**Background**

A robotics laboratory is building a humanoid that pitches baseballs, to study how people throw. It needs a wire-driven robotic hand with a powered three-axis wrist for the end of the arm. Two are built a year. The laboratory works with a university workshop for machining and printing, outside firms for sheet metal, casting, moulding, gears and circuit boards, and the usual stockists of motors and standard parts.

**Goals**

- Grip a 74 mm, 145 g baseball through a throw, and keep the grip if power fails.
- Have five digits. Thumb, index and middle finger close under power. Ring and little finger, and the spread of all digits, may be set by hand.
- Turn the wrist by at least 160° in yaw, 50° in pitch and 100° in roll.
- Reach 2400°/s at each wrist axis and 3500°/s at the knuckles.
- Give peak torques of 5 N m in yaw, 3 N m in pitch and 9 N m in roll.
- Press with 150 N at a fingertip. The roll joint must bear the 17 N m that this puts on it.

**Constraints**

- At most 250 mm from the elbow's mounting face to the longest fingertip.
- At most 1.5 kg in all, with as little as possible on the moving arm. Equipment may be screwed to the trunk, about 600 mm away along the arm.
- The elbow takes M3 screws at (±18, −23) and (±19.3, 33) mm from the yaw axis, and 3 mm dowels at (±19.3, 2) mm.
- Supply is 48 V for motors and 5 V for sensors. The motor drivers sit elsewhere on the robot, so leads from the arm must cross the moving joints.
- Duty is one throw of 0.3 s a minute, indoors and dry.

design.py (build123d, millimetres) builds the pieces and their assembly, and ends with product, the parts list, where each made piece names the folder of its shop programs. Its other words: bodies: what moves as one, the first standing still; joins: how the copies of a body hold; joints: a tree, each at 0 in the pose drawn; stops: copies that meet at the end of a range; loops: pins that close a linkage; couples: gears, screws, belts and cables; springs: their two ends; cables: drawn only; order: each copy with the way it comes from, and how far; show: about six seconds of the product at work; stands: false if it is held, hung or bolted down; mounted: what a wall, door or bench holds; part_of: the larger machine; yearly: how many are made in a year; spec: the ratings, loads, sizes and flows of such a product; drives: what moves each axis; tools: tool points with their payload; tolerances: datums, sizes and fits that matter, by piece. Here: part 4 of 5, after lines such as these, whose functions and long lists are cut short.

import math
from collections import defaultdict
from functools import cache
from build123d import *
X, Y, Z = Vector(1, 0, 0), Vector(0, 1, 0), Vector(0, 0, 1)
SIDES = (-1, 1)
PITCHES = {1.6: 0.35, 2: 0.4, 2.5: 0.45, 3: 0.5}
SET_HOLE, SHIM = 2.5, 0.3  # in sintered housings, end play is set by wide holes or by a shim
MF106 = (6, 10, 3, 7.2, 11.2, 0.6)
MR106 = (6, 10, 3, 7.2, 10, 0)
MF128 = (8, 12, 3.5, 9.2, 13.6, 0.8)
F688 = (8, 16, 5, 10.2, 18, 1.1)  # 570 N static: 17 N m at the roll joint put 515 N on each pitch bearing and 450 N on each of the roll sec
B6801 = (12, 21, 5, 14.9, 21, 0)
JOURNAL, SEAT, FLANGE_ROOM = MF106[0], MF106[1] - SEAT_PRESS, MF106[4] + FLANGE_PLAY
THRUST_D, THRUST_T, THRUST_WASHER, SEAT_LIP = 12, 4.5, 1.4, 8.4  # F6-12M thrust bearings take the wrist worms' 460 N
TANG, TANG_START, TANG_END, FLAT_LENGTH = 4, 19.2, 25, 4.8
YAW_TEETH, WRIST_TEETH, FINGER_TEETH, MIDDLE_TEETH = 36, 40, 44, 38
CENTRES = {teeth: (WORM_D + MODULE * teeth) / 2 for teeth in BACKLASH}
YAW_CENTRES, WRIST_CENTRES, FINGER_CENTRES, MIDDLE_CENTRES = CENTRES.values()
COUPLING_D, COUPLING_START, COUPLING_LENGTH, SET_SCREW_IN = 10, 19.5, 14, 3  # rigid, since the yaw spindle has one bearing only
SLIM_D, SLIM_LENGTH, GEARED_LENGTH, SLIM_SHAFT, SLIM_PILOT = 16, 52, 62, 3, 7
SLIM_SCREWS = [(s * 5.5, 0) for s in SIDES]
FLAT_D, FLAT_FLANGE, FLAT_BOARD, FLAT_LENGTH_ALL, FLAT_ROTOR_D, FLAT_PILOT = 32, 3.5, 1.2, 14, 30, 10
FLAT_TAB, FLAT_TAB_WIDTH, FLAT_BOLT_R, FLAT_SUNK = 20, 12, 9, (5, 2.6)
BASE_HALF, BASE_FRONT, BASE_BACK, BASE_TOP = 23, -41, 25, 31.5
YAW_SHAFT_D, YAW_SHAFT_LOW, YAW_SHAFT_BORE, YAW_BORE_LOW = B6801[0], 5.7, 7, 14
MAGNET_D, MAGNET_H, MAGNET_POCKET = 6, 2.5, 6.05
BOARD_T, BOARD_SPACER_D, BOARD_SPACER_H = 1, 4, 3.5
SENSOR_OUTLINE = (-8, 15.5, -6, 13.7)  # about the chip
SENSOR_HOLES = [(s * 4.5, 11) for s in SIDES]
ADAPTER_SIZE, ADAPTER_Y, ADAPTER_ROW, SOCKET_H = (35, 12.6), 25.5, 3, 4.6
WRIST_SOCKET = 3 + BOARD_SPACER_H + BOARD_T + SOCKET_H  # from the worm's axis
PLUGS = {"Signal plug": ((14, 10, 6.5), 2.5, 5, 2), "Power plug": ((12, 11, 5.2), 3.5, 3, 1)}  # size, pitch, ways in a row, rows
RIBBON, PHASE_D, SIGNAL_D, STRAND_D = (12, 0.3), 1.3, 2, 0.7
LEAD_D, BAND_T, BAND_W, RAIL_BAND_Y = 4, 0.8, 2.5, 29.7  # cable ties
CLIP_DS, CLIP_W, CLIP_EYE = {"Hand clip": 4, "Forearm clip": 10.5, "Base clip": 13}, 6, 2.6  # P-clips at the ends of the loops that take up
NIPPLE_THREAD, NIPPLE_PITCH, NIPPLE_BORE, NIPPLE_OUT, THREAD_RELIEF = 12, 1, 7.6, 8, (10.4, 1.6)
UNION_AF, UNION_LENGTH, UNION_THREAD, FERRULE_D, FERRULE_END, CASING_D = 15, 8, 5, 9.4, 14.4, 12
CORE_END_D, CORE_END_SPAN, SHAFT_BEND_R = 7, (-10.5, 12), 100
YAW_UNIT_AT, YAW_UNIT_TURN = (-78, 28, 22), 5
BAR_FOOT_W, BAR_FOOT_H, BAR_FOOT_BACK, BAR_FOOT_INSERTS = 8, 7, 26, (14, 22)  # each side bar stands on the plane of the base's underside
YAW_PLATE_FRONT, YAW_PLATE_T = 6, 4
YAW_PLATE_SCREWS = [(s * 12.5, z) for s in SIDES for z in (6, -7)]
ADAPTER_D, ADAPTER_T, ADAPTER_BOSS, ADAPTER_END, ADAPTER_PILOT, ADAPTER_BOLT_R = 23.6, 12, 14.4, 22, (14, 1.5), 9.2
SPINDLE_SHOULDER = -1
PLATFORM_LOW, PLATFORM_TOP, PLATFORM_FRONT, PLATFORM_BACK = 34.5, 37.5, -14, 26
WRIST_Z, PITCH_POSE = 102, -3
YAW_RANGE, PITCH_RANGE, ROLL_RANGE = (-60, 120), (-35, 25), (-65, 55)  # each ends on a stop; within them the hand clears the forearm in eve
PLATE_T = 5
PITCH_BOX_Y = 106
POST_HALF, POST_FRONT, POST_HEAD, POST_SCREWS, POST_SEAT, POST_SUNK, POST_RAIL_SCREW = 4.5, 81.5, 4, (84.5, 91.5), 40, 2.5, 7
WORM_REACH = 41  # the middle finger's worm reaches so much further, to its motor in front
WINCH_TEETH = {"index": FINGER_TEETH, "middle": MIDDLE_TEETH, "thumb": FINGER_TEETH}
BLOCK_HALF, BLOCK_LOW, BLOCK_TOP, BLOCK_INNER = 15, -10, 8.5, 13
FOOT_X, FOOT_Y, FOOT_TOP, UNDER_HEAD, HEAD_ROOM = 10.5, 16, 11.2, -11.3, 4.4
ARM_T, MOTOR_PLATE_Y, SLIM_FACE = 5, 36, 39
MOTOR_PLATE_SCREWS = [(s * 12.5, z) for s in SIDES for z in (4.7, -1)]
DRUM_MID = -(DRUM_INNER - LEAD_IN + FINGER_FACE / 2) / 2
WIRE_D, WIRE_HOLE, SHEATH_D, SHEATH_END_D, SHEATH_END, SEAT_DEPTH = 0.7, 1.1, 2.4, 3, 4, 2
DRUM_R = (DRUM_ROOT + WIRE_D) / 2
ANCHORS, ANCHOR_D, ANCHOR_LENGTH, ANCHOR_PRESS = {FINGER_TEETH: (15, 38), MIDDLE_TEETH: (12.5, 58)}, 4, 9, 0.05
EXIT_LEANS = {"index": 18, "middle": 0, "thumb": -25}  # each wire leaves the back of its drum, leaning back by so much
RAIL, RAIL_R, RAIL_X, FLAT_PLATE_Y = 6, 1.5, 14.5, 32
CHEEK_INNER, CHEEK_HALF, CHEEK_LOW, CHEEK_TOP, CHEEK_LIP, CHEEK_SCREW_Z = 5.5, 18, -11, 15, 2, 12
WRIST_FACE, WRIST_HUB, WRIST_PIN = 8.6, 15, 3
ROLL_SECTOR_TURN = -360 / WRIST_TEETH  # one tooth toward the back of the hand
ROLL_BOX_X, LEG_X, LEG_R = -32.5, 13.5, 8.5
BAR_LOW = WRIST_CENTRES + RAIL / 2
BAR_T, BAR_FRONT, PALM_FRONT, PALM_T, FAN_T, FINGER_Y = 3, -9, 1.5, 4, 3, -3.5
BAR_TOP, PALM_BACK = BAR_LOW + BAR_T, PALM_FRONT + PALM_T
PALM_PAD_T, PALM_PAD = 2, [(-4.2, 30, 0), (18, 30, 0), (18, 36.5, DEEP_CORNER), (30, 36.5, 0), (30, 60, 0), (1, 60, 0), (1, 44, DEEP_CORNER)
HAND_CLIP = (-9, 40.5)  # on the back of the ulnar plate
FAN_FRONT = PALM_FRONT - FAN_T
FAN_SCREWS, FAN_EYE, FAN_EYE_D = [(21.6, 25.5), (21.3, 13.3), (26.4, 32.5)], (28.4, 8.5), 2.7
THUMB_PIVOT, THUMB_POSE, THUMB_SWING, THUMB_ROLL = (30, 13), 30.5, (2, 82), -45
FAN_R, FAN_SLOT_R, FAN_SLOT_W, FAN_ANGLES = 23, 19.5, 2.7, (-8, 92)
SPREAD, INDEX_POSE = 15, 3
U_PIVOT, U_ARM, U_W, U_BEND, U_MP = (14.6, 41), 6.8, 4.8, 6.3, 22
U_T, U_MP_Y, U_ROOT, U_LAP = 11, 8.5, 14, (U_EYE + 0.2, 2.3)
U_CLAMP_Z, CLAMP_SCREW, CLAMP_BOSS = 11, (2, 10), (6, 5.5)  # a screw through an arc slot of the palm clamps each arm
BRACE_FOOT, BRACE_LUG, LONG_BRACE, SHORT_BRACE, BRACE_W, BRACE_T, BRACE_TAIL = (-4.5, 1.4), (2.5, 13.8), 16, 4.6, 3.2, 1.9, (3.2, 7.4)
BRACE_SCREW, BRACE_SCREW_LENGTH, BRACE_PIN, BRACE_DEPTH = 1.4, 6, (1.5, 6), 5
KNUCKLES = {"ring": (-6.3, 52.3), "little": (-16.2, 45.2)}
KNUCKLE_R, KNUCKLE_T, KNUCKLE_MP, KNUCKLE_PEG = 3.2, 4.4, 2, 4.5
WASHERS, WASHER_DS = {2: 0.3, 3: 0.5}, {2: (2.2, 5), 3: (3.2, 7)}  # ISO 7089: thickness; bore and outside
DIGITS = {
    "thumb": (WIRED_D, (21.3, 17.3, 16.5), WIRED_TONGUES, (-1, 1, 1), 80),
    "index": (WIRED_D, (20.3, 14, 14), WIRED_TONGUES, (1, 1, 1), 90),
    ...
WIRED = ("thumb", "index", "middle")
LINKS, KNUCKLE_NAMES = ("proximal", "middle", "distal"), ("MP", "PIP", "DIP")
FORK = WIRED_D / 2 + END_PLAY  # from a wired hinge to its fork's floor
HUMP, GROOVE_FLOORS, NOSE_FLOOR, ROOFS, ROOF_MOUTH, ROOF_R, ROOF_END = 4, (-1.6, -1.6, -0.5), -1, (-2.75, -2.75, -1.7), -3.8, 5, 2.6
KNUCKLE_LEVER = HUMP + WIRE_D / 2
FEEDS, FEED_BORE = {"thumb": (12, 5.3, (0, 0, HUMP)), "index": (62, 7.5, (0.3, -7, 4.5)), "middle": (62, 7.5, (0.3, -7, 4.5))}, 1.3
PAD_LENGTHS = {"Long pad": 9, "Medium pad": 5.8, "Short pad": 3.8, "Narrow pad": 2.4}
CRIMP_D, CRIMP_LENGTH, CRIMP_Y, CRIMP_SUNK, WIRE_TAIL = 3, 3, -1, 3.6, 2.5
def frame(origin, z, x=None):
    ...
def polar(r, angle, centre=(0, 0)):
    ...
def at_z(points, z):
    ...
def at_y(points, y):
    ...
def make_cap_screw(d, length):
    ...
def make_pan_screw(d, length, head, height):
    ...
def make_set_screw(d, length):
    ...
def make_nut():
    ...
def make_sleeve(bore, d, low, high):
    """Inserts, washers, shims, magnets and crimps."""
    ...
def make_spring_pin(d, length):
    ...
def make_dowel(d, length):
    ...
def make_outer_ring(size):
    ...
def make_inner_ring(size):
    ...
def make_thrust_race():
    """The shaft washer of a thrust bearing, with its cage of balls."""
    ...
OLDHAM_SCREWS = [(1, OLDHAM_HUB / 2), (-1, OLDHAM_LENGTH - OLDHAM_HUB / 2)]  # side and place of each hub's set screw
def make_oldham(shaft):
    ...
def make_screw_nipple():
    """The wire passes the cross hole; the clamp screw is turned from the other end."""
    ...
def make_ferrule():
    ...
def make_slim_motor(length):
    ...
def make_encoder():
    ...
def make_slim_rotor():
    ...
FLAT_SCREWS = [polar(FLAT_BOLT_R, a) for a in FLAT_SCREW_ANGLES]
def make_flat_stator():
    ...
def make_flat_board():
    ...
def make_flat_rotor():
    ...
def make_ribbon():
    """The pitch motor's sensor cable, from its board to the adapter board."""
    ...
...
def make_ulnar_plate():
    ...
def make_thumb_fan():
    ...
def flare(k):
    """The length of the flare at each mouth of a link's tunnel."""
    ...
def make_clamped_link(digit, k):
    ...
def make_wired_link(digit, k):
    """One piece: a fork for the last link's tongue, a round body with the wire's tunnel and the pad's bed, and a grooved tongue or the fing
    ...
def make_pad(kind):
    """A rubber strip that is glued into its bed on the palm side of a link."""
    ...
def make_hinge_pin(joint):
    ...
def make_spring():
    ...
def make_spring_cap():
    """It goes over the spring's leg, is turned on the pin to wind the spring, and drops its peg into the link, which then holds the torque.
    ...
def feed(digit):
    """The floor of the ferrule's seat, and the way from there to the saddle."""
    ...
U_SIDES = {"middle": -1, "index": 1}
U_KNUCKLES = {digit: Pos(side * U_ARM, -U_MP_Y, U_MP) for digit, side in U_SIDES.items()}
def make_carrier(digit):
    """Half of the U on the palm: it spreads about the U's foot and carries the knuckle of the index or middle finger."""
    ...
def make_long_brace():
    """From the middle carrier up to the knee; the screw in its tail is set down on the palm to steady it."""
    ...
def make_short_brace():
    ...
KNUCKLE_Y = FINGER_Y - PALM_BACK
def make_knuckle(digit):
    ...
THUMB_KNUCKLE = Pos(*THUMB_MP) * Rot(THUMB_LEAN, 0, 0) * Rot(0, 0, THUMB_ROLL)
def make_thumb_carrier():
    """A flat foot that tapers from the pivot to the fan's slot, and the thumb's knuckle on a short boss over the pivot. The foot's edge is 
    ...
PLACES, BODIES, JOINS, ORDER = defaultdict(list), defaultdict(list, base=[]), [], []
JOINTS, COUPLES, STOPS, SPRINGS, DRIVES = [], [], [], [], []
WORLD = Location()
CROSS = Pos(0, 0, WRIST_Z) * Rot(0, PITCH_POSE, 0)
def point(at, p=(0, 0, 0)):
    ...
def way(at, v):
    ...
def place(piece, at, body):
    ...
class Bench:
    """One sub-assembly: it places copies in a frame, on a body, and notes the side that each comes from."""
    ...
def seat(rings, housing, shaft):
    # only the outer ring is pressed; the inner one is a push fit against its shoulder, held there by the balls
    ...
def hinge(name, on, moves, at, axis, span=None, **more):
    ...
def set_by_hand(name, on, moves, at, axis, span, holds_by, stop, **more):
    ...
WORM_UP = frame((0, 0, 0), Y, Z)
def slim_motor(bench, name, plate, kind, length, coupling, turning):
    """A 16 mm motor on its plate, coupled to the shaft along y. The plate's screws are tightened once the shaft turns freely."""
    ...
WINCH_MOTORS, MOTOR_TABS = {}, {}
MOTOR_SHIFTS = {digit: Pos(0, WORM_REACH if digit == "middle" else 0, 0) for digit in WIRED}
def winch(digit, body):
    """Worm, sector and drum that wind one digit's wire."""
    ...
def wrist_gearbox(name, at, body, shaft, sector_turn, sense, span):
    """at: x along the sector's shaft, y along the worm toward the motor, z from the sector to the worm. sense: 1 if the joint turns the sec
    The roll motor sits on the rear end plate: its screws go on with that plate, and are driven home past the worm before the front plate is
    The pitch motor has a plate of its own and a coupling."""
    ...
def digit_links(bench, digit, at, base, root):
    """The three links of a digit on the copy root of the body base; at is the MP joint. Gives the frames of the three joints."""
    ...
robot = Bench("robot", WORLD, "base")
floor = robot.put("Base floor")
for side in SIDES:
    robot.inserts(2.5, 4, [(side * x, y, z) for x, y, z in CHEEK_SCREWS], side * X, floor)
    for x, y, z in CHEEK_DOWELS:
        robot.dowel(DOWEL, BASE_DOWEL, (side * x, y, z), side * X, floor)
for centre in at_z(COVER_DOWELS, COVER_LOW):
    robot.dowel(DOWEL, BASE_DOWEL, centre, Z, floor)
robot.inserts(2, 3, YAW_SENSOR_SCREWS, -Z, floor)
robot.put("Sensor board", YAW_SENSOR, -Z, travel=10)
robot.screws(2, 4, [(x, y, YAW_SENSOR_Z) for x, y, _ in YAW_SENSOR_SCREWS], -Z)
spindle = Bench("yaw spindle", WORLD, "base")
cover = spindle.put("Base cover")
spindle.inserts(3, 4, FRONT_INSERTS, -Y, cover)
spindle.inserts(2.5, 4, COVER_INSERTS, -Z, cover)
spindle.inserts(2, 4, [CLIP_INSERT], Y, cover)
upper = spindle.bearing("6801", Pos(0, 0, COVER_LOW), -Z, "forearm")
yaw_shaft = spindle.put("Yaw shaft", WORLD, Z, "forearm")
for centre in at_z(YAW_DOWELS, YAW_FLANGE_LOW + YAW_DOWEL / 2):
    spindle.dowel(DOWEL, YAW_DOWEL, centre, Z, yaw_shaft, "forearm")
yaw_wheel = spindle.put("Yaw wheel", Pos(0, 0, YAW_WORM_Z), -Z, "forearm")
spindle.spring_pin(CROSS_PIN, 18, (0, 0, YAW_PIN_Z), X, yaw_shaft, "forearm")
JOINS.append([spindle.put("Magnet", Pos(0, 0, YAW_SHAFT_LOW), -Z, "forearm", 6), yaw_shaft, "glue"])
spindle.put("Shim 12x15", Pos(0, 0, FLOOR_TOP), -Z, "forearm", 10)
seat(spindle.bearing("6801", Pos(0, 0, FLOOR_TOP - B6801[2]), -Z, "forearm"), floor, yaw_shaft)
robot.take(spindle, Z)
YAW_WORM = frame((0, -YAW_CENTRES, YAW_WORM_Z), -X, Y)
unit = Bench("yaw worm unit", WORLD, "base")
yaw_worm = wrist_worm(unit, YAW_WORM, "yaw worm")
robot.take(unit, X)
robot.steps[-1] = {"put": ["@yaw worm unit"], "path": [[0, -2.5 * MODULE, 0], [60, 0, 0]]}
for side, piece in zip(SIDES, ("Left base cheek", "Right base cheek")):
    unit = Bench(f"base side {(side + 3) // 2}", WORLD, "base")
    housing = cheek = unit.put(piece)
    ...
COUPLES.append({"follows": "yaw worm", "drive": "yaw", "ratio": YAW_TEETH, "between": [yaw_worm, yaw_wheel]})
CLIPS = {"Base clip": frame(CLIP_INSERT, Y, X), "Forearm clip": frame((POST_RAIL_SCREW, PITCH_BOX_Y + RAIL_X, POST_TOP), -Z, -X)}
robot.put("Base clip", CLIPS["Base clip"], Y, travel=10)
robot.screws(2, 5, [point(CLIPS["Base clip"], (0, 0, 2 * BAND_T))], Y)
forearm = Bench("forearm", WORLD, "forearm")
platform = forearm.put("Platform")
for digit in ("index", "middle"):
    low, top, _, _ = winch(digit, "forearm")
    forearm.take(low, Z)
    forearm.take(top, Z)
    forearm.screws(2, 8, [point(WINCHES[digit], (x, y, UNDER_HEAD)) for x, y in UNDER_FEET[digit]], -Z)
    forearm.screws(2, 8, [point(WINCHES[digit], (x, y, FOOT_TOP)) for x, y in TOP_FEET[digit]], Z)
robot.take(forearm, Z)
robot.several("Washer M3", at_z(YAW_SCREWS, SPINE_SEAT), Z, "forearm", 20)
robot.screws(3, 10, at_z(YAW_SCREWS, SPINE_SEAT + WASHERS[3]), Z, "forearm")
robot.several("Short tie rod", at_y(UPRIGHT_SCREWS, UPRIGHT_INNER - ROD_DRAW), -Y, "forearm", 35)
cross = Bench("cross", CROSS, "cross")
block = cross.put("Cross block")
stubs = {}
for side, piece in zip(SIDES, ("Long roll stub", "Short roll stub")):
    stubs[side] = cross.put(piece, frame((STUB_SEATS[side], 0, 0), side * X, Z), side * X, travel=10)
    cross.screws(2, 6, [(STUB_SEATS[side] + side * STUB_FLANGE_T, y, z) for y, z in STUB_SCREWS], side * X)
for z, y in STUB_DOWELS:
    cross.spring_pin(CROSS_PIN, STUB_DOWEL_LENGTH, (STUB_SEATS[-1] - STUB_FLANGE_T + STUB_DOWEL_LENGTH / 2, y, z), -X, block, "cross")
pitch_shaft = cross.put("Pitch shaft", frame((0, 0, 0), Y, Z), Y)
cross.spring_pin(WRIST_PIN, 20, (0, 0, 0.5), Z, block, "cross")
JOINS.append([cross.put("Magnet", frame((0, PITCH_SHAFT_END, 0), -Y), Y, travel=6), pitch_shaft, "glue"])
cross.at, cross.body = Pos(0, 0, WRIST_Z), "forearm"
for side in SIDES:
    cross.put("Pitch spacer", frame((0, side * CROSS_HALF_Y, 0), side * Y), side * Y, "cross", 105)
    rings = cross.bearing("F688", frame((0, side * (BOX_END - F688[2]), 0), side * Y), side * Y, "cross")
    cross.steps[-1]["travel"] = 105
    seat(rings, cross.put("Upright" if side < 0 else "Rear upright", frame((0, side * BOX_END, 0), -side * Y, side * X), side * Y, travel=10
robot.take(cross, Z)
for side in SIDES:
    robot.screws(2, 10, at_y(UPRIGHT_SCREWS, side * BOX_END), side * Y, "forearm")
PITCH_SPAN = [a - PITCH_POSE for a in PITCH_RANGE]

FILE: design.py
# Pitch gearbox, behind the finger gearboxes
PITCH_BOX = frame((0, PITCH_BOX_Y, WRIST_Z), -Z, Y)
box, pitch_motor = wrist_gearbox("pitch", PITCH_BOX, "forearm", pitch_shaft, 0, 1, PITCH_SPAN)
box.at = WORLD
post = box.put("Pitch post", WORLD, -Z, travel=20)
box.screws(2, 10, [(s * POST_RAIL_SCREW, POST_BACK - RAIL / 2, POST_TOP - POST_HEAD) for s in SIDES], -Z)
box.inserts(2.5, 4, [(0, y, POST_SEAT) for y in POST_SCREWS], -Z, post)
box.put("Forearm clip", CLIPS["Forearm clip"], -Z, travel=10)
box.screws(2, 6, [point(CLIPS["Forearm clip"], (0, 0, 2 * BAND_T))], -Z)
robot.take(box, Y)
robot.screws(2.5, 8, [(0, y, PLATFORM_LOW + POST_SUNK) for y in POST_SCREWS], -Z, "forearm")
robot.spring_pin(WRIST_PIN, 14, (0, PITCH_BOX_Y, WRIST_Z), -X, pitch_shaft, "cross")
PITCH_SENSOR = PITCH_BOX * frame((CHEEK_INNER + PLATE_T + BOARD_SPACER_H + BOARD_T, 0, 0), -X, -Y)
robot.several("Board spacer", [point(PITCH_SENSOR, (x, y, BOARD_T + BOARD_SPACER_H)) for x, y in SENSOR_HOLES], Y, "forearm")
robot.put("Sensor board", PITCH_SENSOR, Y, "forearm", 15)
robot.screws(2, 8, [point(PITCH_SENSOR, (x, y, 0)) for x, y in SENSOR_HOLES], Y, "forearm")

# Roll gearbox, leg and palm
robot.at, robot.body = CROSS, "hand"
ROLL_BOX = CROSS * Pos(ROLL_BOX_X, 0, 0)
box, roll_motor = wrist_gearbox("roll", ROLL_BOX, "hand", stubs[-1], ROLL_SECTOR_TURN, -1, ROLL_RANGE)
robot.take(box, -X)
robot.spring_pin(WRIST_PIN, 14, (ROLL_BOX_X, 0, 0), -Y.rotate(Axis.X, ROLL_SECTOR_TURN), stubs[-1], "cross")
rings = robot.bearing("MF128", frame((LEG_X - MF128[5], 0, 0), X), X, "cross")
seat(rings, robot.put("Palm leg", frame((LEG_X + PLATE_T, 0, 0), -X, -Y), X, travel=15), stubs[1])
hinge("roll", "cross", "hand", CROSS, X, ROLL_RANGE)
palm = Bench("palm", CROSS, "hand")
palm.put("Crossbar", Pos(0, 0, BAR_LOW))
palm_plate = palm.put("Palm", frame((0, PALM_BACK, 0), -Y, X), Z)
ulnar = palm.put("Ulnar plate", frame((0, PALM_BACK + PALM_T, 0), -Y, X), Z)
palm.screws(2, 8, at_z(PLATE_SCREWS, BAR_LOW), -Z)
fan = palm.put("Thumb fan", frame((0, PALM_FRONT, 0), -Y, X), -Y, travel=10)
palm.screws(2, 6, at_y(FAN_SCREWS, FAN_FRONT), -Y)
clip_at = frame(*at_y([HAND_CLIP], PALM_BACK + PALM_T + BOARD_SPACER_H), Y, -X)
CLIPS["Hand clip"] = CROSS * clip_at
palm.several("Board spacer", at_y([HAND_CLIP], PALM_BACK + PALM_T), Y)
palm.put("Hand clip", clip_at, Y, travel=10)
palm.screws(2, 8, [point(clip_at, (0, 0, 2 * BAND_T))], Y)
robot.take(palm, Z)
robot.screws(2, 8, at_z(RAIL_SCREWS, BAR_TOP), Z)

# Ring and little finger; folded forward, each can swing past its neighbours
for digit in ("little", "ring"):
    x, z = KNUCKLES[digit]
    finger = Bench(f"{digit} finger", CROSS * Pos(x, PALM_BACK, z), f"{digit} knuckle")
    knuckle = finger.put(f"{digit.capitalize()} knuckle")
    finger.inserts(2, 3, [(0, 0, 0)], Y, knuckle)
    digit_links(finger, digit, Pos(0, KNUCKLE_Y, KNUCKLE_MP), finger.body, knuckle)
    robot.take(finger, -Y, 20)
    robot.several("Washer M2", [(x, PALM_BACK + PALM_T, z)], Y, finger.body, 5)
    robot.screws(2, 8, [(x, PALM_BACK + PALM_T + WASHERS[2], z)], Y, finger.body)
    set_by_hand(f"{digit} spread", "hand", finger.body, finger.at, Y, (-SPREAD, SPREAD), [knuckle, ulnar], [knuckle, ulnar], after={f"{digit} MP": 90})

# Middle and index finger on the two halves of the U, with the knee brace between them
U_AT = CROSS * Pos(U_PIVOT[0], PALM_FRONT, U_PIVOT[1])
CARRIERS, FINGER_FRAMES = {"middle": U_AT, "index": U_AT * Rot(0, INDEX_POSE, 0)}, {}
lug = (Rot(0, INDEX_POSE, 0) * Pos(BRACE_LUG[0], 0, BRACE_LUG[1])).position
foot = Vector(BRACE_FOOT[0], 0, BRACE_FOOT[1])
reach = (lug - foot).length
knee = foot + ((lug - foot) / reach * LONG_BRACE).rotate(Axis.Y, -math.degrees(math.acos((LONG_BRACE ** 2 + reach ** 2 - SHORT_BRACE ** 2) / (2 * LONG_BRACE * reach))))
brace_at = lambda a: frame(a, knee - a, Y.cross(knee - a))
carriers, clamps = {}, {}
for digit, side in U_SIDES.items():
    finger = Bench(f"{digit} finger", CARRIERS[digit], f"{digit} carrier")
    carriers[digit] = finger.put(f"{digit.capitalize()} carrier")
    finger.inserts(2, 4, [(side * U_ARM, 0, U_CLAMP_Z)], Y, carriers[digit])
    if side > 0:
        finger.dowel(*BRACE_PIN, (BRACE_LUG[0], BRACE_PIN[1] / 2 - U_T - BRACE_T, BRACE_LUG[1]), -Y, carriers[digit], join="glue")
    FINGER_FRAMES[digit] = digit_links(finger, digit, U_KNUCKLES[digit], finger.body, carriers[digit])
    if side > 0:
        finger.at = U_AT
        finger.put("Short brace", brace_at(lug), Y, "short brace", 6)
    robot.take(finger, -Y, 20)
robot.at = U_AT
robot.several("Washer M2", [(0, -U_T, 0)], -Y, travel=5)
robot.screws(2, 16, [(0, -U_T - WASHERS[2], 0)], -Y)
for digit, side in U_SIDES.items():
    robot.at = CARRIERS[digit]
    robot.several("Washer M2", [(side * U_ARM, PALM_T + PALM_PAD_T, U_CLAMP_Z)], Y, f"{digit} carrier", 5)
    clamps[digit] = robot.several("Clamp screw", [(side * U_ARM, PALM_T + PALM_PAD_T + WASHERS[CLAMP_SCREW[0]], U_CLAMP_Z)], Y, f"{digit} carrier", 11)[0]

robot.at = U_AT
long_brace = robot.put("Long brace", brace_at(foot), -Y, "long brace", 15)
# The clamp and brace screws are drawn tight once the spread is set; thread locker holds the first in their inserts, and their own thread the others in the nylon
robot.several("Brace screw", [foot - Y * (U_T + BRACE_T)], -Y, "middle carrier", 6)
robot.several("Brace screw", [knee - Y * (U_T + BRACE_T)], -Y, "short brace", 6)
robot.several("Brace screw", [point(brace_at(foot), (BRACE_TAIL[0], -BRACE_SCREW_LENGTH, BRACE_TAIL[1]))], -Y, "long brace", 6)
ULNAR_ASIDE = {"ring MP": 90, "little MP": 90, "little spread": -SPREAD, "ring spread": -SPREAD}
set_by_hand("middle spread", "hand", "middle carrier", U_AT, Y, (-SPREAD, SPREAD), [carriers["middle"], palm_plate], [clamps["middle"], palm_plate],
            after={**ULNAR_ASIDE, "index spread": SPREAD - INDEX_POSE})
set_by_hand("index spread", "hand", "index carrier", U_AT, Y, (-SPREAD - INDEX_POSE, SPREAD - INDEX_POSE), [carriers["index"], palm_plate], [clamps["index"], palm_plate],
            after={**ULNAR_ASIDE, "middle spread": -SPREAD})
hinge("long brace", "middle carrier", "long brace", U_AT * Pos(foot), Y, holds_by=[long_brace, carriers["middle"]])
hinge("short brace", "index carrier", "short brace", U_AT * Pos(lug), Y)

# Thumb on its fan
THUMB_AT = CROSS * Pos(THUMB_PIVOT[0], FAN_FRONT, THUMB_PIVOT[1]) * Rot(0, 90 - THUMB_POSE, 0)
finger = Bench("thumb", THUMB_AT, "thumb carrier")
carrier = finger.put("Thumb carrier")
finger.inserts(2, 3, [(0, 0, z) for z in (0, FAN_SLOT_R)], Y, carrier)
FINGER_FRAMES["thumb"] = digit_links(finger, "thumb", THUMB_KNUCKLE, finger.body, carrier)
robot.at = THUMB_AT
robot.take(finger, -Y, 30)
robot.several("Washer M2", [(0, FAN_T, z) for z in (0, FAN_SLOT_R)], Y, "thumb carrier", 5)
clamp = robot.screws(2, 6, [(0, FAN_T + WASHERS[2], z) for z in (0, FAN_SLOT_R)], Y, "thumb carrier")[1]
set_by_hand("thumb base", "hand", "thumb carrier", THUMB_AT, -Y, [a - THUMB_POSE for a in THUMB_SWING], [carrier, fan], [clamp, fan])

# Thumb winch, screwed to the trunk by the inserts in its underside
robot.at, robot.body = WORLD, "base"
unit = Bench("thumb winch", WINCHES["thumb"], "base")
winch_base = unit.put("Winch base")
unit.inserts(2, 4, at_z(WINCH_FEET, BLOCK_TOP), Z, winch_base)
unit.inserts(3, 4, WINCH_MOUNTS, -Z, winch_base)
low, top, worm, rings = winch("thumb", "base")
seat(rings, winch_base, worm)
unit.take(low, Y)
unit.screws(2, 8, [(x, y, UNDER_HEAD) for x, y in FEET if y > 0], -Z)
unit.take(top, Z)
unit.screws(2, 8, at_z(WINCH_FEET + [f for f in FEET if f[1] > 0], FOOT_TOP), Z)
robot.take(unit, X)

# Yaw motor unit, screwed to the trunk by the inserts in its side bars' feet, and the two ends of the flexible shaft
YAW_UNIT = Pos(*YAW_UNIT_AT) * Rot(0, 0, YAW_UNIT_TURN)
unit = Bench("yaw motor unit", YAW_UNIT, "base")
unit.put("Yaw front plate", frame((0, YAW_PLATE_FRONT + YAW_PLATE_T, 0), -Y, X))
for side in SIDES:
    bar = Bench(f"yaw side bar {(side + 3) // 2}", YAW_UNIT * Pos(side * (BLOCK_HALF - ARM_T / 2), 0, 0), unit.body)
    copy = bar.put("Yaw side bar")
    bar.inserts(2, 4, [(0, YAW_PLATE_FRONT + YAW_PLATE_T, z) for x, z in YAW_PLATE_SCREWS if x > 0], -Y, copy)
    bar.inserts(2, 4, [(0, MOTOR_PLATE_Y, z) for x, z in MOTOR_PLATE_SCREWS if x > 0], Y, copy)
    bar.inserts(3, 4, [(0, y, -YAW_UNIT_AT[2]) for y in BAR_FOOT_INSERTS], -Z, copy)
    unit.take(bar, Y, 10)
unit.screws(2, 8, at_y(YAW_PLATE_SCREWS, YAW_PLATE_FRONT), -Y)
ADAPTER_AT = frame((0, YAW_PLATE_FRONT, 0), -Y, X)
adapter = unit.put("Shaft adapter", ADAPTER_AT, -Y, travel=10)
unit.screws(2, 16, at_y(ADAPTER_BOLTS, YAW_PLATE_FRONT - ADAPTER_T), -Y)
rings = unit.bearing("MF106", frame((0, SPINDLE_SHOULDER, 0), -Y), Y, "yaw motor")
seat(rings, adapter, unit.put("Drive spindle", WORM_UP, Y, "yaw motor", 50))
yaw_motor = slim_motor(unit, "yaw", "White motor plate", "Yaw gearmotor", GEARED_LENGTH, "Coupling", "yaw motor")
SHAFT_ENDS = YAW_WORM * Pos(0, 0, BASE_HALF + NIPPLE_OUT), YAW_UNIT * frame((0, YAW_PLATE_FRONT - ADAPTER_END, 0), -Y, Z)
robot.step([place("Shaft fitting", SHAFT_ENDS[0], "base"), place("Shaft core end", SHAFT_ENDS[0], "yaw worm")], -X, 14)
unit.step([place("Shaft collar", SHAFT_ENDS[1], unit.body), place("Shaft core end", SHAFT_ENDS[1], "yaw motor")], -Y, 14)
robot.take(unit, -X)
hinge("yaw motor", unit.body, "yaw motor", YAW_UNIT, Y)
COUPLES.append({"follows": "yaw motor", "drive": "yaw worm", "ratio": 1, "cable": True})

# Drives: torque at the joint is the motor's, times the ratio, times what the worm passes on. The drivers limit the current: the pitch motor's to what its post bears,
# plus what its own rotor and worm take while they speed up or brake; the others to the motors' peak. That is 292 N at the drums of index and thumb and 252 N at the middle
# finger's, of which the sheaths pass on 190 and 164 N: 17 and 13 N at a straight fingertip, and up to twice that at a bent one. Top speed and peak torque are not had together.
WORM_EFFICIENCY, SHAFT_EFFICIENCY, WINCH_EFFICIENCY, WIRE_EFFICIENCY = 0.55, 0.9, 0.45, 0.65
for joint, motor, rated, peak, ratio in (("yaw", yaw_motor, 0.052, 0.31, YAW_TEETH * SHAFT_EFFICIENCY), ("pitch", pitch_motor, 0.056, 0.2, WRIST_TEETH), ("roll", roll_motor, 0.056, 0.42, WRIST_TEETH)):
    DRIVES.append({"joint": joint, "by": motor, "rated": round(rated * ratio * WORM_EFFICIENCY, 2), "peak": round(peak * ratio * WORM_EFFICIENCY, 1), "speed": 2400})
for digit in WIRED:
    gain = WINCH_TEETH[digit] * WINCH_EFFICIENCY * WIRE_EFFICIENCY * KNUCKLE_LEVER / DRUM_R
    DRIVES.append({"joint": f"{digit} MP", "by": WINCH_MOTORS[digit], "rated": round(0.015 * gain, 2), "peak": round(0.09 * gain, 2), "speed": 3500})

CABLES = []


def cable(d, finish, *through):
    """through: (body, point) or (body, point, direction); a missing direction follows the neighbours."""
    CABLES.append({"d": d, "finish": finish, "through": [[body, [round(c, 2) for c in at], [round(c, 3) for c in ahead]] for body, at, ahead in aimed(through)]})


def aimed(through):
    points = [Vector(p[1]) for p in through]
    between = lambda k: (points[k + 1] - points[k]).normalized() + (points[k] - points[k - 1]).normalized()
    return [(p[0], points[k], (Vector(p[2]) if len(p) > 2 else between(k)).normalized()) for k, p in enumerate(through)]


def on(body, at, p, direction):
    return body, point(at, p), way(at, Vector(direction))


def along(body, *points):
    return [(body, p) for p in points]


def to_plug(x, y, angle, kind="Signal plug"):
    """Lays a plug on the floor, and gives the end of its lead."""
    at, (_, length, height) = Pos(x, y, 0) * Rot(0, 0, angle), PLUGS[kind][0]
    robot.put(kind, at, Z, travel=8)
    return on("base", at, (0, -length / 2, height / 2), Y)


# Flexible shaft: one loop at its least radius, from the base round to the motor, where it crosses over itself
centre = (YAW_UNIT_AT[0] + 4 - SHAFT_BEND_R, -YAW_CENTRES - SHAFT_BEND_R)
loop = [("base", (-76, -23.5, 13.5), (-1, 0, -0.15)),
        *[("base", (*polar(SHAFT_BEND_R, a, centre), z), (*polar(1, a + 90), slope)) for a, z, slope in ((90, 6, 0), (135, 6, 0), (180, 6, 0), (225, 6, 0), (270, 9, 0.08), (315, 19, 0.13), (360, 27, 0.05))],
        ("base", (-73.5, -28, 25), (0, 1, -0.11))]
cable(CASING_D, "black rubber", on("base", SHAFT_ENDS[0], (0, 0, FERRULE_END), Z), *loop, on("base", SHAFT_ENDS[1], (0, 0, FERRULE_END), -Z))
cable(TANG, "steel", on("yaw worm", SHAFT_ENDS[0], (0, 0, CORE_END_SPAN[1]), Z), *loop, on("yaw motor", SHAFT_ENDS[1], (0, 0, CORE_END_SPAN[1]), -Z))

# The flexor wires are 0.7 mm lines of braided, pre-stretched UHMWPE (800 N), since steel rope would saw into the printed links. Each runs from the screw nipple twice
# round the drum, through the sheath, over saddle and hump and through the three links, to a knot on the stop sleeve in the fingertip. It is threaded from there, drawn
# taut with the sector on its stop, clamped, and knotted behind the nipple; slack is taken up in the same way. The sheaths are flat steel coil with a PTFE liner and a
# milky jacket, glued into their ferrules. Those of index and middle finger bow backward, with slack for the wrist's whole range. The thumb's is 700 mm long, to reach
# from the trunk along upper arm and forearm; it stands in one arch that leans far back
SHEATH_WAYS = {
    "index": [*along("forearm", (21.3, 22, 104), (22.5, 34, 112)), *along("hand", (24, 46, 117), (24, 51, 127), (23, 43, 136), (21, 26, 138))],
    "middle": [*along("forearm", (-21.5, 85, 106), (-14, 88, 132)), *along("hand", (-6, 73, 147), (-1, 48, 142), (3, 25, 137))],
    "thumb": [*along("base", (79.5, -33, 78), (87, -14, 102), (102, 35, 121), (126, 115, 139), (149, 200, 153), (162, 255, 162), (163, 273, 165), (153, 281, 167.5), (142, 271, 166), (122, 205, 153)),
              *along("hand", (92, 125, 134.5), (60, 52, 118.5), (44.5, 21, 111.5), (33.5, 8, 108), (26.5, 0, 107.5))],
}


def wire_in_digit(digit, at):
    """The wire of a straight digit whose knuckle is at, where it meets and leaves the saddle, the hump and each flare. A radius is negative where the wire passes behind."""
    lengths, bodies, (slope, _, (y, z, radius)) = DIGITS[digit][1], [f"{digit} carrier"] + [f"{digit} {part} link" for part in LINKS], FEEDS[digit]
    roof = lambda k, z: (k + 1, ROOFS[k] - ROOF_R, sum(lengths[:k]) + z, -ROOF_R - WIRE_D / 2)
    ends = [(FORK + flare(k), lengths[k] - ROOF_END - flare(k)) for k in range(3)]
    flares = [roof(k, z) for k, (near, far) in enumerate(ends) for z in ((near, far) if k < 2 and far > near + 1 else (near,))]
    rounds = [*[(0, y, z, radius + WIRE_D / 2)] * (z < 0), (0, 0, 0, KNUCKLE_LEVER), *flares, (3, CRIMP_Y, sum(lengths) - CRIMP_SUNK + CRIMP_LENGTH, 0)]
    slopes = [slope, *[math.degrees(math.atan2(a[1] - b[1], b[2] - a[2]) + math.asin((b[3] - a[3]) / math.dist(a[1:3], b[1:3]))) for a, b in zip(rounds, rounds[1:])]]
    touches = lambda k, y, z, r, slope: on(bodies[k], at, Vector(0, y, z) - Y.rotate(Axis.X, slope) * r, Z.rotate(Axis.X, slope))
    wraps = [(a, b) if abs(a - b) > 30 else ((a + b) / 2,) for a, b in zip(slopes, slopes[1:])]
    return [*[touches(*place, slope) for place, wrap in zip(rounds, wraps) for slope in wrap], touches(*rounds[-1], 0), touches(3, CRIMP_Y, sum(lengths) + WIRE_TAIL, 0, 0)]


for digit, body in (("index", "forearm"), ("middle", "forearm"), ("thumb", "base")):
    teeth, knuckle_at, last = WINCH_TEETH[digit], FINGER_FRAMES[digit][0], 720 - EXIT_LEANS[digit]
    at, (anchor_r, anchor) = WINCHES[digit] * Pos(DRUM_MID, 0, CENTRES[teeth]), (ANCHORS[teeth][0], sector_turn(teeth) + ANCHORS[teeth][1])
    leave = anchor + math.degrees(math.acos(DRUM_R / anchor_r))
    round_drum = lambda on_body, r, a, heading, x: on(on_body, at, (x, *about_drum(digit, r, a)), (0, *about_drum(digit, 1, heading + 90)))
    turns = [round_drum(f"{digit} drum" if a < last else body, DRUM_R, a, a, WIRE_D * (1 - (a - leave) / 360)) for a in (leave, *range(90, 676, 45), last)]
    (floor, ahead), (end_floor, end_ahead) = wire_exit(digit), feed(digit)
    start = [on(body, WINCHES[digit], floor + ahead * k, ahead) for k in (0.5, 2 * SHEATH_END)]
    end = [on(f"{digit} carrier", knuckle_at, end_floor - end_ahead * k, end_ahead) for k in (SHEATH_END if digit == "thumb" else 3 * SHEATH_END, 0.5)]
    sheath = [*start, *SHEATH_WAYS[digit], *end]
    cable(SHEATH_D, "#e8eef2 plastic", *sheath)
    cable(WIRE_D, "#8d9094 plastic", round_drum(f"{digit} drum", anchor_r, anchor, leave, 0), *turns, *sheath, *wire_in_digit(digit, knuckle_at))

# Electrics. The drivers sit on the robot's body and are not part of this unit; every lead ends in a keyed plug for its driver.
# The forearm's leads cross the yaw joint between two P-clips, in a free loop of 290 mm; the ends of the yaw's range ask 160 mm of it. The middle motor's lead
# has 220 mm round the front to the clip on the base, and needs 200 at most. The roll motor's leaves the hand by a third clip, in a free arch over the wrist.
# No pull reaches the plugs, which lie behind the base's clip.
#   48 V, 20 A fused, from the robot's supply through a latching stop button and its contactor: the six three-phase drivers.
#   The switch on the net's gate is in series with the stop button, and does the same when the gate is opened.
#   The contactor closes again only on a reset by hand outside the net, not when the gate is shut.
#   5 V, 0.5 A, from the drivers: Hall sensors, encoders, adapter board and angle sensors.
#   Each motor's phases run in three leads of 0.5 mm2 to a power plug (15 A, 30 A peak), and its sensor lines to a signal plug, both on its own driver:
#   yaw motor (2 A, 12 A peak), with Hall sensors and encoder: power and signal plug 1;
#   middle, index and thumb motor (2 A, 12 A peak), with Hall sensors and encoders: plugs 2, 3 and 4;
#   pitch motor (2 A, 7 A peak against a load, 10 A while it speeds up or brakes) and roll motor (2 A, 15 A peak), with linear Hall sensors as encoders: plugs 5 and 6.
#   The pitch motor's ribbon and adapter board carry only its sensors' 25 mA.
#   Yaw and pitch angle sensor (15 mA each): SPI leads to the yaw and pitch driver, signal plugs 7 and 8.
#   Roll and the three winches find their zero at each start: at a tenth of their rated speed and 1 A they run onto a stop pin, and the encoders count from there.
#   There are no brakes and no fans. The acetal sectors lock on their worms and keep the grip. The greased wrist worms hold only at rest, so their drivers
#   hold them in motion; the stop button has them brake at peak current, which takes 25 degrees from top speed, then drops the contactor and shorts the windings.
#   A throw takes 0.3 s, once a minute, so a motor warms by 2 W at most; the drivers cut out on I2t.
#   Against the throw's sense, the yaw driver keeps to 1200 degrees/s unless all three winches report an open hand.
WRAP, PHASE_COLOURS = "#dfe3ea plastic", ("#b8343e plastic", "black plastic", "white plastic")
SENSOR_COLOURS = ("#2f8296 plastic", "black plastic", "#d98a9c plastic", "#4b4385 plastic", "#e2c25a plastic")


def phase_leads(*through):
    """Three leads that lie together along one way."""
    for k, colour in enumerate(PHASE_COLOURS):
        shift = lambda ahead: Plane((0, 0, 0), z_dir=ahead).from_local_coords(polar(0.6 * PHASE_D, 120 * k))
        cable(PHASE_D, colour, *[(body, at + shift(ahead), ahead) for body, at, ahead in aimed(through)])


def sensor_strands(*through):
    """The five lines of a flat motor's Hall sensors; they lie side by side, without a twist."""
    across = [X]
    for (_, _, before), (_, _, ahead) in zip(through, through[1:]):
        across.append(across[-1] - (before + ahead) * (ahead.dot(across[-1]) / (1 + before.dot(ahead))))
    for k, colour in enumerate(SENSOR_COLOURS, -2):
        cable(STRAND_D, colour, *[(body, at + side * (k * STRAND_D), ahead) for (body, at, ahead), side in zip(through, across)])


def motor_leads(d, start, points, plug, bare=0, phase_start=None, loose=False):
    """A motor's sensor lines and phase leads, in one spiral wrap from the point bare on; their plugs lie side by side. A flat motor's phases have a start of their own."""
    x, y, angle = plug
    through = aimed([start, *points, to_plug(*plug)])
    cable(d, WRAP, *through[bare:])
    if loose:
        sensor_strands(*through[:bare + 1])
    elif bare:
        cable(SIGNAL_D, "#5d8794 plastic", *through[:bare + 1])
    phase_leads(*(phase_start or through[:bare]), *through[bare:-1], to_plug(*polar(-15, angle, (x, y)), angle, "Power plug"))


tail = lambda body, at, length: on(body, at, (0, SLIM_FACE + length, 0), Y)
thumb_tail = tail("base", WINCHES["thumb"], SLIM_LENGTH)
motor_leads(5, tail("base", YAW_UNIT, GEARED_LENGTH), along("base", (-80, 148, 23), (-70, 161, 35), (-60, 176, 59), (-40, 191, 71), (-23, 203, 50), (-18, 210, 16)), (-18, 238, 0), 2)
phase_leads(thumb_tail, *along("base", (72, 72, 9), (48, 58, 4)), to_plug(8, 56, 90, "Power plug"))
thumb_lines = aimed([thumb_tail, *along("base", (83, 82, 20), (70, 97, 31), (50, 109, 30), (42, 124, 14)), to_plug(40, 148, 0)])
cable(SIGNAL_D, "#5d8794 plastic", *thumb_lines[:3])
cable(LEAD_D, WRAP, *thumb_lines[2:])
lead_out = (SENSOR_OUTLINE[1], 0, BOARD_T + 0.8)
cable(LEAD_D, WRAP, on("base", YAW_SENSOR, lead_out, X), ("base", (0, BASE_BACK, 4), Y), *along("base", (12, 42, 3), (34, 41, 3)), to_plug(54, 22, 240))


def in_clip(kind, body, d, angle):
    """A lead that passes a clip, against its band at this angle from the back toward the top."""
    centre = Vector(point(CLIPS[kind], clip_centre(kind))) + Vector(0, *polar((CLIP_DS[kind] - d) / 2, angle))
    ahead = X if body == "forearm" else -X
    return [(body, centre + ahead * (s * CLIP_W / 2), ahead) for s in SIDES]


def yaw_loop(lane, d, angles):
    """From the forearm's clip out to the right and back along the floor to the base's; the leads lie side by side."""
    way_round = [(46, 130, 47), (70, 133, 45), (92, 135, 38), (103, 133, 18), (97, 120, 4), (72, 90, 3), (51, 62, 9)]
    return [*in_clip("Forearm clip", "forearm", d, angles[0]), *along("base", *[(x, y + 5 * lane, z) for x, y, z in way_round], (33 - lane, 43 + 3 * lane, 15 + lane)),
            *in_clip("Base clip", "base", d, angles[1])]


pads = lambda body, axis, side: on(body, MOTOR_TABS[axis], (FLAT_TAB - 2, side * FLAT_TAB_WIDTH / 2, -FLAT_FLANGE - FLAT_BOARD / 2), side * Y)
motor_leads(6.5, tail("forearm", WINCHES["middle"] * MOTOR_SHIFTS["middle"], SLIM_LENGTH),
            [*along("forearm", (-34, -68, 52), (-32, -79, 52)), *along("base", (-19, -84, 45), (10.4, -68, 26.5), (43.3, -52, 10), (51.6, -25, 12.6), (41, 12, 19), (25, 32, 22)),
             *in_clip("Base clip", "base", 6.5, 180), *along("base", (-22, 37, 16), (-32, 60, 9))], (-32, 95, 0), 1)
motor_leads(5, tail("forearm", WINCHES["index"], SLIM_LENGTH),
            [("forearm", (24, 118, 48), Y), ("forearm", (0, 162, 50), -X), ("forearm", (-18, 146, 58), -Y), *yaw_loop(3, 5, (-35, -75)), *along("base", (-17, 48, 15), (-5, 68, 12))], (16, 105, 0))
motor_leads(LEAD_D, on("forearm", PITCH_BOX, (0, ADAPTER_Y + ADAPTER_ROW, WRIST_CENTRES + WRIST_SOCKET), 3 * X + Z),
            [*along("forearm", (25, 118, 62), (21, 126, 69)), on("forearm", PITCH_BOX, (RAIL_X + (RAIL + LEAD_D) / 2, RAIL_BAND_Y, WRIST_CENTRES), Y),
             *along("forearm", (39, 128, 81), (33, 129, 87), (19, 129, 91)), ("forearm", (3, 132, 94), -X), ("forearm", (-10, 131, 82), -Z),
             *yaw_loop(2, LEAD_D, (65, -11)), *along("base", (-15, 49, 18), (-12, 90, 14))], (16, 150, 0), 7,
            [pads("forearm", "pitch", 1), *along("forearm", (38, 114, 96), (26, 126, 95))], loose=True)
motor_leads(LEAD_D, on("hand", MOTOR_TABS["roll"], (FLAT_TAB - 3, -FLAT_TAB_WIDTH / 2, -FLAT_FLANGE - FLAT_BOARD / 2), -Y),
            [*along("hand", (-25, 20, 146.5)), *[on("hand", CLIPS["Hand clip"], clip_centre("Hand clip") + X * (s * CLIP_W / 2), -X) for s in SIDES[::-1]],
             *along("hand", (3, 23, 150), (11, 45, 151), (14.5, 68, 140)), *along("forearm", (14.5, 77, 115), (14, 75, 80), (13, 81, 58), (9, 97, 48), (-8, 103, 48), (-21, 113, 54), (-15, 125, 62)),
             *yaw_loop(0, LEAD_D, (222, 96)), *along("base", (-21, 48, 21), (-22, 90, 14))], (-27, 140, 0), 1, [pads("hand", "roll", -1)])
cable(LEAD_D, WRAP, on("forearm", PITCH_SENSOR, lead_out, X), *along("forearm", (-29, 124, 89), (-21, 127, 73)), *yaw_loop(1, LEAD_D, (143, 43)),
      *along("base", (-18, 49, 21), (-17, 90, 14)), to_plug(-12, 135, 0))

SCREW_SIZES = [(2, 4), (2, 5), (2, 6), (2, 8), (2, 10), (2, 16), (2.5, 5), (2.5, 8), (2.5, 10), (2.5, 25), (3, 10)]
INSERT_SIZES = [(2, 3), (2, 4), (2.5, 4), (3, 4)]
PIN_SIZES = [(2, 6), (2, 12), (2, 18), (3, 14), (3, 20)]
DOWEL_SIZES = [(1.5, 6), (3, 8), (3, 10), (3, 18)]

if __name__ == "__main__":
    copies = lambda piece, shape: [at * shape for at in PLACES[piece]]
    assembly = Compound(children=[
        *copies("Base floor", make_base_floor()),  # Base floor
        *copies("Left base cheek", make_base_cheek(-1)),  # Left base cheek
        *copies("Right base cheek", make_base_cheek(1)),  # Right base cheek
        *copies("Base cover", make_base_cover()),  # Base cover
        *copies("Yaw shaft", make_yaw_shaft()),  # Yaw shaft
        *copies("Yaw wheel", make_yaw_wheel()),  # Yaw wheel

        *copies("Shaft nipple", make_shaft_nipple()),  # Shaft nipple
        *copies("Wrist worm", make_worm(True)),  # Wrist worm
        *copies("Roll worm", make_roll_worm()),  # Roll worm
        *copies("Finger worm", make_worm(False)),  # Finger worm
        *copies("Middle finger worm", make_worm(False, WORM_REACH)),  # Middle finger worm
        *copies("Coupling", make_coupling()),  # Coupling
        *copies("Platform", make_platform()),  # Platform
        *copies("Pitch post", make_pitch_post()),  # Pitch post
        *copies("Worm block", make_worm_block()),  # Worm block
        *copies("Motor block", make_motor_block()),  # Motor block
        *copies("Motor plate", make_motor_plate()),  # Motor plate
        *copies("White motor plate", make_motor_plate()),  # White motor plate
        *copies("Tall motor plate", make_motor_plate(True)),  # Tall motor plate
        *copies("Side plate", make_side_plate()),  # Side plate
        *copies("Middle side plate", make_middle_side_plate()),  # Middle side plate
        *copies("Bridge", make_bridge()),  # Bridge
        *copies("Middle bridge", make_middle_bridge()),  # Middle bridge
        *copies("Finger sector", make_finger_sector(FINGER_TEETH)),  # Finger sector
        *copies("Middle finger sector", make_finger_sector(MIDDLE_TEETH)),  # Middle finger sector
        *copies("Drum shaft", make_drum_shaft()),  # Drum shaft
        *copies("Drum spacer", make_spacer("drum")),  # Drum spacer
        *copies("Winch base", make_winch_base()),  # Winch base
        *copies("Thin winch side", make_winch_side(-1)),  # Thin winch side
        *copies("Thick winch side", make_winch_side(1)),  # Thick winch side
        *copies("Winch strap", make_winch_strap()),  # Winch strap
        *copies("Rear winch strap", make_winch_strap(False)),  # Rear winch strap
        *copies("Yaw front plate", make_yaw_front_plate()),  # Yaw front plate
        *copies("Yaw side bar", make_yaw_side_bar()),  # Yaw side bar
        *copies("Shaft adapter", make_shaft_adapter()),  # Shaft adapter
        *copies("Drive spindle", make_drive_spindle()),  # Drive spindle
        *copies("Upright", make_upright()),  # Upright
        *copies("Rear upright", make_upright(True)),  # Rear upright
        *copies("Cross block", make_cross_block()),  # Cross block
        *copies("Long roll stub", make_roll_stub(-1)),  # Long roll stub
        *copies("Short roll stub", make_roll_stub(1)),  # Short roll stub
        *copies("Pitch shaft", make_pitch_shaft()),  # Pitch shaft
        *copies("Pitch spacer", make_spacer("pitch")),  # Pitch spacer
        *copies("End plate", make_end_plate()),  # End plate
        *copies("Motor end plate", make_end_plate(True)),  # Motor end plate
        *copies("Flat motor plate", make_flat_motor_plate()),  # Flat motor plate
        *copies("Rail", make_rail("pitch")),  # Rail
        *copies("Short rail", make_rail("roll")),  # Short rail
        *copies("Tie rod", make_tie_rod()),  # Tie rod
        *copies("Short tie rod", make_tie_rod(True)),  # Short tie rod
        *copies("Cheek", make_cheek()),  # Cheek
        *copies("Wrist sector", make_wrist_sector()),  # Wrist sector
        *copies("Palm leg", make_palm_leg()),  # Palm leg
        *copies("Crossbar", make_crossbar()),  # Crossbar
        *copies("Palm", make_palm()),  # Palm
        *copies("Ulnar plate", make_ulnar_plate()),  # Ulnar plate
        *copies("Thumb fan", make_thumb_fan()),  # Thumb fan
        *copies("Thumb carrier", make_thumb_carrier()),  # Thumb carrier
        *copies("Index carrier", make_carrier("index")),  # Index carrier
        *copies("Middle carrier", make_carrier("middle")),  # Middle carrier
        *copies("Long brace", make_long_brace()),  # Long brace
        *copies("Short brace", make_short_brace()),  # Short brace
        *copies("Ring knuckle", make_knuckle("ring")),  # Ring knuckle
        *copies("Little knuckle", make_knuckle("little")),  # Little knuckle
        *copies("Thumb proximal link", make_wired_link("thumb", 0)),  # Thumb proximal link
        *copies("Thumb middle link", make_wired_link("thumb", 1)),  # Thumb middle link
        *copies("Thumb distal link", make_wired_link("thumb", 2)),  # Thumb distal link
        *copies("Index proximal link", make_wired_link("index", 0)),  # Index proximal link
        *copies("Index middle link", make_wired_link("index", 1)),  # Index middle link
        *copies("Index distal link", make_wired_link("index", 2)),  # Index distal link
        *copies("Middle proximal link", make_wired_link("middle", 0)),  # Middle proximal link
        *copies("Middle middle link", make_wired_link("middle", 1)),  # Middle middle link
        *copies("Middle distal link", make_wired_link("middle", 2)),  # Middle distal link
        *copies("Ring proximal link", make_clamped_link("ring", 0)),  # Ring proximal link
        *copies("Ring middle link", make_clamped_link("ring", 1)),  # Ring middle link
        *copies("Ring distal link", make_clamped_link("ring", 2)),  # Ring distal link
        *copies("Little proximal link", make_clamped_link("little", 0)),  # Little proximal link
        *copies("Little middle link", make_clamped_link("little", 1)),  # Little middle link
        *copies("Little distal link", make_clamped_link("little", 2)),  # Little distal link
        *copies("Long pad", make_pad("Long pad")),  # Long pad
        *copies("Medium pad", make_pad("Medium pad")),  # Medium pad
        *copies("Short pad", make_pad("Short pad")),  # Short pad
        *copies("Narrow pad", make_pad("Narrow pad")),  # Narrow pad
        *copies("Knuckle pin", make_hinge_pin(0)),  # Knuckle pin
        *copies("Hinge pin", make_hinge_pin(1)),  # Hinge pin
        *copies("Return spring", make_spring()),  # Return spring
        *copies("Spring cap", make_spring_cap()),  # Spring cap
        *copies("Sensor board", make_sensor_board()),  # Sensor board
        *copies("Adapter board", make_adapter_board()),  # Adapter board
        *copies("Board spacer", make_spacer("board")),  # Board spacer
        *copies("Finger motor", make_slim_motor(SLIM_LENGTH)),  # Finger motor
        *copies("Finger motor shaft", make_slim_rotor()),  # Finger motor shaft
        *copies("Finger motor encoder", make_encoder()),  # Finger motor encoder
        *copies("Yaw gearmotor encoder", make_encoder()),  # Yaw gearmotor encoder
        *copies("Yaw gearmotor", make_slim_motor(GEARED_LENGTH)),  # Yaw gearmotor
        *copies("Yaw gearmotor shaft", make_slim_rotor()),  # Yaw gearmotor shaft
        *copies("Flat motor", make_flat_stator()),  # Flat motor
        *copies("Flat motor board", make_flat_board()),  # Flat motor board
        *copies("Flat motor rotor", make_flat_rotor()),  # Flat motor rotor
        *copies("Pitch ribbon", make_ribbon()),  # Pitch ribbon
        *copies("Signal plug", make_plug("Signal plug")),  # Signal plug
        *copies("Power plug", make_plug("Power plug")),  # Power plug
        *copies("Oldham coupling 3", make_oldham(3)),  # Oldham coupling 3
        *copies("Oldham coupling 4", make_oldham(4)),  # Oldham coupling 4
        *copies("Short cable tie", make_cable_tie(RAIL, RAIL_R)),  # Short cable tie
        *copies("Hand clip", make_clip("Hand clip")),  # Hand clip
        *copies("Forearm clip", make_clip("Forearm clip")),  # Forearm clip
        *copies("Base clip", make_clip("Base clip")),  # Base clip
        *copies("Shaft fitting", make_shaft_fitting(True)),  # Shaft fitting
        *copies("Shaft collar", make_shaft_fitting(False)),  # Shaft collar
        *copies("Shaft core end", make_core_end()),  # Shaft core end
        *copies("MF106 outer ring", make_outer_ring(MF106)),  # MF106 outer ring
        *copies("MF106 inner ring", make_inner_ring(MF106)),  # MF106 inner ring
        *copies("MR106 outer ring", make_outer_ring(MR106)),  # MR106 outer ring
        *copies("MR106 inner ring", make_inner_ring(MR106)),  # MR106 inner ring
        *copies("Thrust bearing race", make_thrust_race()),  # Thrust bearing race
        *copies("Thrust bearing seat", make_sleeve(JOURNAL + 0.2, THRUST_D, 0, THRUST_WASHER)),  # Thrust bearing seat
        *copies("MF128 outer ring", make_outer_ring(MF128)),  # MF128 outer ring
        *copies("MF128 inner ring", make_inner_ring(MF128)),  # MF128 inner ring
        *copies("F688 outer ring", make_outer_ring(F688)),  # F688 outer ring
        *copies("F688 inner ring", make_inner_ring(F688)),  # F688 inner ring
        *copies("6801 outer ring", make_outer_ring(B6801)),  # 6801 outer ring
        *copies("6801 inner ring", make_inner_ring(B6801)),  # 6801 inner ring
        *copies("Magnet", make_sleeve(0, MAGNET_D, 0, MAGNET_H)),  # Magnet
        *copies("Screw nipple", make_screw_nipple()),  # Screw nipple
        *copies("Sheath ferrule", make_ferrule()),  # Sheath ferrule
        *copies("Wire crimp", make_sleeve(WIRE_D, CRIMP_D, 0, CRIMP_LENGTH)),  # Wire crimp
        *copies("Screw M2x4", make_cap_screw(2, 4)),  # Screw M2x4
        *copies("Screw M2x5", make_cap_screw(2, 5)),  # Screw M2x5
        *copies("Screw M2x6", make_cap_screw(2, 6)),  # Screw M2x6
        *copies("Screw M2x8", make_cap_screw(2, 8)),  # Screw M2x8
        *copies("Screw M2x10", make_cap_screw(2, 10)),  # Screw M2x10
        *copies("Screw M2x16", make_cap_screw(2, 16)),  # Screw M2x16
        *copies("Screw M2.5x5", make_cap_screw(2.5, 5)),  # Screw M2.5x5
        *copies("Screw M2.5x8", make_cap_screw(2.5, 8)),  # Screw M2.5x8
        *copies("Screw M2.5x10", make_cap_screw(2.5, 10)),  # Screw M2.5x10
        *copies("Screw M2.5x25", make_cap_screw(2.5, 25)),  # Screw M2.5x25
        *copies("Screw M3x10", make_cap_screw(3, 10)),  # Screw M3x10
        *copies("Hinge screw", make_pan_screw(2, 8, 4, 1.6)),  # Hinge screw
        *copies("Brace screw", make_pan_screw(BRACE_SCREW, BRACE_SCREW_LENGTH, 2.6, 0.9)),  # Brace screw
        *copies("Clamp screw", make_cap_screw(*CLAMP_SCREW)),  # Clamp screw
        *copies("Set screw M2x3", make_set_screw(2, 3)),  # Set screw M2x3
        *copies("Set screw M3x3", make_set_screw(3, 3)),  # Set screw M3x3
        *copies("Nut M2", make_nut()),  # Nut M2
        *copies("Shim 6x9", make_sleeve(JOURNAL + 0.05, 9, 0, SHIM)),  # Shim 6x9
        *copies("Shim 12x15", make_sleeve(YAW_SHAFT_D + 0.05, 15, 0, SHIM)),  # Shim 12x15
        *copies("Washer M2", make_sleeve(*WASHER_DS[2], 0, WASHERS[2])),  # Washer M2
        *copies("Washer M3", make_sleeve(*WASHER_DS[3], 0, WASHERS[3])),  # Washer M3
        *copies("Insert M2x3", make_sleeve(2, 3, -3, 0)),  # Insert M2x3
        *copies("Insert M2x4", make_sleeve(2, 3, -4, 0)),  # Insert M2x4
        *copies("Insert M2.5x4", make_sleeve(2.5, 3.5, -4, 0)),  # Insert M2.5x4
        *copies("Insert M3x4", make_sleeve(3, 4, -4, 0)),  # Insert M3x4
        *copies("Spring pin 2x6", make_spring_pin(2, 6)),  # Spring pin 2x6
        *copies("Spring pin 2x12", make_spring_pin(2, 12)),  # Spring pin 2x12
        *copies("Spring pin 2x18", make_spring_pin(2, 18)),  # Spring pin 2x18
        *copies("Spring pin 3x14", make_spring_pin(3, 14)),  # Spring pin 3x14
        *copies("Spring pin 3x20", make_spring_pin(3, 20)),  # Spring pin 3x20
        *copies("Dowel 1.5x6", make_dowel(1.5, 6)),  # Dowel 1.5x6
        *copies("Dowel 3x8", make_dowel(3, 8)),  # Dowel 3x8
        *copies("Dowel 3x10", make_dowel(3, 10)),  # Dowel 3x10
        *copies("Dowel 3x18", make_dowel(3, 18)),  # Dowel 3x18
    ])


def made(material, finish, *names):
    return {name: {"folder": name.lower().replace(" ", "_"), "material": material, "finish": finish} for name in names}


def bought(name, finish, material, grams, **more):
    return {"bought": name, "finish": finish, "material": material, "grams": grams, **more}


def tapped_in(points, d, pitch, z0, z1, male=False):
    return [{"male": male, "d": d, "pitch": pitch, "from": [x, y, z0], "to": [x, y, z1]} for x, y in points]


WHITE, GREY = "#f2f0f4 plastic", "#8a919a plastic"
SLIM = "brushless motor 16 x 52, 48 V 80 W, 58000 rpm, 15 mNm rated, 90 mNm peak, with Hall sensors and encoder"
GEARED = "brushless motor 16 x 62 with 3.9:1 gearhead, 48 V 80 W, 14900 rpm, 52 mNm rated, 310 mNm peak, with Hall sensors and encoder"
PANCAKE = "brushless flat motor 32 x 14, 48 V 100 W, 16000 rpm, 70 mNm rated, 420 mNm peak, with three linear Hall sensors as encoder"
FLEXIBLE = "flexible shaft, two-way, 4 mm core, 12 mm casing, M12 x 1 union nut and collar"
PIECES = {
    **made("PA12", WHITE, "Base floor", "Left base cheek", "Right base cheek", "Base cover", "Platform", "Pitch post", "Bridge", "Middle bridge", "Thin winch side", "Tall motor plate",
           "Long brace", "Short brace", *[f"{digit.capitalize()} carrier" for digit in WIRED]),
    **made("PA12", GREY, "Worm block", "Motor block", "Motor plate", "Side plate", "Middle side plate", "Winch base", "Thick winch side", "Winch strap", "Rear winch strap",
           "Yaw side bar", "Ring knuckle", "Little knuckle"),
    "White motor plate": {"folder": "motor_plate", "material": "PA12", "finish": WHITE},
    **made("resin", WHITE, *[f"{digit.capitalize()} {part} link" for digit in DIGITS for part in LINKS]),
    **made("resin", "black plastic", "Spring cap"),
    **made("rubber NR", "#f6f3e6 plastic", *PAD_LENGTHS),
    **made("aluminium 6061-T6", "matt grey anodised aluminium", "Upright", "Rear upright", "End plate", "Motor end plate", "Flat motor plate", "Rail", "Short rail", "Cheek", "Palm leg",
           "Ulnar plate", "Thumb fan", "Yaw front plate"),
    **made("aluminium 7075-T6", "matt grey anodised aluminium", "Crossbar", "Palm"),
    **made("aluminium 6061-T6", "aluminium", "Cross block", "Shaft adapter", "Shaft nipple", "Coupling", "Tie rod", "Short tie rod", "Board spacer", "Drum spacer", "Pitch spacer"),
    **made("case-hardening steel 16MnCr5", "steel", "Wrist worm", "Roll worm", "Finger worm", "Middle finger worm"),
    **made("alloy steel 42CrMo4", "blackened steel", "Long roll stub", "Short roll stub"),
    **made("stainless steel 303", "stainless steel", "Pitch shaft", "Drive spindle"),
    **made("alloy steel 42CrMo4", "steel", "Knuckle pin", "Hinge pin"),
    **made("aluminium 7075-T6", "aluminium", "Yaw shaft", "Drum shaft"),
    **made("phosphor bronze", "bronze", "Yaw wheel"),
    **made("phosphor bronze", "matt tin", "Wrist sector"),  # hard-drawn, with a yield of at least 250 MPa
    **made("acetal (POM)", "#70767e plastic", "Finger sector", "Middle finger sector"),
    **made("spring steel", "steel", "Return spring"),
    **made("FR4", "green", "Sensor board", "Adapter board"),
    "Finger motor": bought(SLIM, "stainless steel", "steel", 48, threads=tapped_in(SLIM_SCREWS, 2, 0.4, 0, -4)),
    "Finger motor shaft": bought(SLIM, "steel", "steel", 1),
    "Finger motor encoder": bought(SLIM, "black plastic", "PA6", 3),
    "Yaw gearmotor encoder": bought(GEARED, "black plastic", "PA6", 3),
    "Yaw gearmotor": bought(GEARED, "stainless steel", "steel", 62, threads=tapped_in(SLIM_SCREWS, 2, 0.4, 0, -4)),
    "Yaw gearmotor shaft": bought(GEARED, "steel", "steel", 1),
    "Flat motor": bought(PANCAKE, "aluminium", "aluminium", 32, threads=tapped_in(FLAT_SCREWS, 2.5, 0.45, 0, -FLAT_FLANGE)),
    "Flat motor rotor": bought(PANCAKE, "stainless steel", "steel", 23),
    "Flat motor board": bought(PANCAKE, "#3f8a4c plastic", "FR4", 2),
    "Pitch ribbon": bought("flat flexible cable, 11 ways, 1 mm pitch, 110 long", "white plastic", "PET", 0.5, flexible=True),
    "Signal plug": bought("keyed plug, 10 ways, 2.5 mm pitch, with crimp contacts", "white plastic", "PA6", 1),
    "Power plug": bought("keyed power plug, 3 ways, 2 mm bullet contacts, 15 A, 30 A peak", "white plastic", "PA6", 1.2),
    **{f"Oldham coupling {shaft}": bought(f"Oldham coupling 10 x 10.2, bores 4 and {shaft}, 0.7 N m", "aluminium", "aluminium", 1.6,
                                          threads=[{"male": False, "d": 2, "pitch": PITCHES[2], "from": [side * COUPLING_D / 2, 0, z], "to": [0, 0, z]} for side, z in OLDHAM_SCREWS])
       for shaft in (SLIM_SHAFT, TANG)},
    "Short cable tie": bought("cable tie 2.5 x 100, trimmed", "white plastic", "PA6", 0.1, flexible=True),
    **{kind: bought(f"P-clip, nylon, 6 wide, for a bundle of {d:g} mm", "white plastic", "PA6", round(0.03 * d, 1), flexible=True) for kind, d in CLIP_DS.items()},
    **{end: bought(FLEXIBLE, "zinc steel", "steel", 10, threads=tapped_in([(0, 0)], NIPPLE_THREAD, NIPPLE_PITCH, 0, -UNION_THREAD)) for end in ("Shaft fitting", "Shaft collar")},
    "Shaft core end": bought(FLEXIBLE, "steel", "steel", 6),
    "MF106 outer ring": bought("flanged ball bearing MF106ZZ 6x10x3", "steel", "steel", 0.5),
    "MF106 inner ring": bought("flanged ball bearing MF106ZZ 6x10x3", "steel", "steel", 0.3),
    "MR106 outer ring": bought("ball bearing MR106ZZ 6x10x3", "steel", "steel", 0.4),
    "MR106 inner ring": bought("ball bearing MR106ZZ 6x10x3", "steel", "steel", 0.3),
    "Thrust bearing race": bought("thrust ball bearing F6-12M 6x12x4.5, 2200 N static", "steel", "steel", 1.2),
    "Thrust bearing seat": bought("thrust ball bearing F6-12M 6x12x4.5, 2200 N static", "steel", "steel", 0.8),
    "MF128 outer ring": bought("flanged ball bearing MF128ZZ 8x12x3.5", "steel", "steel", 0.8),
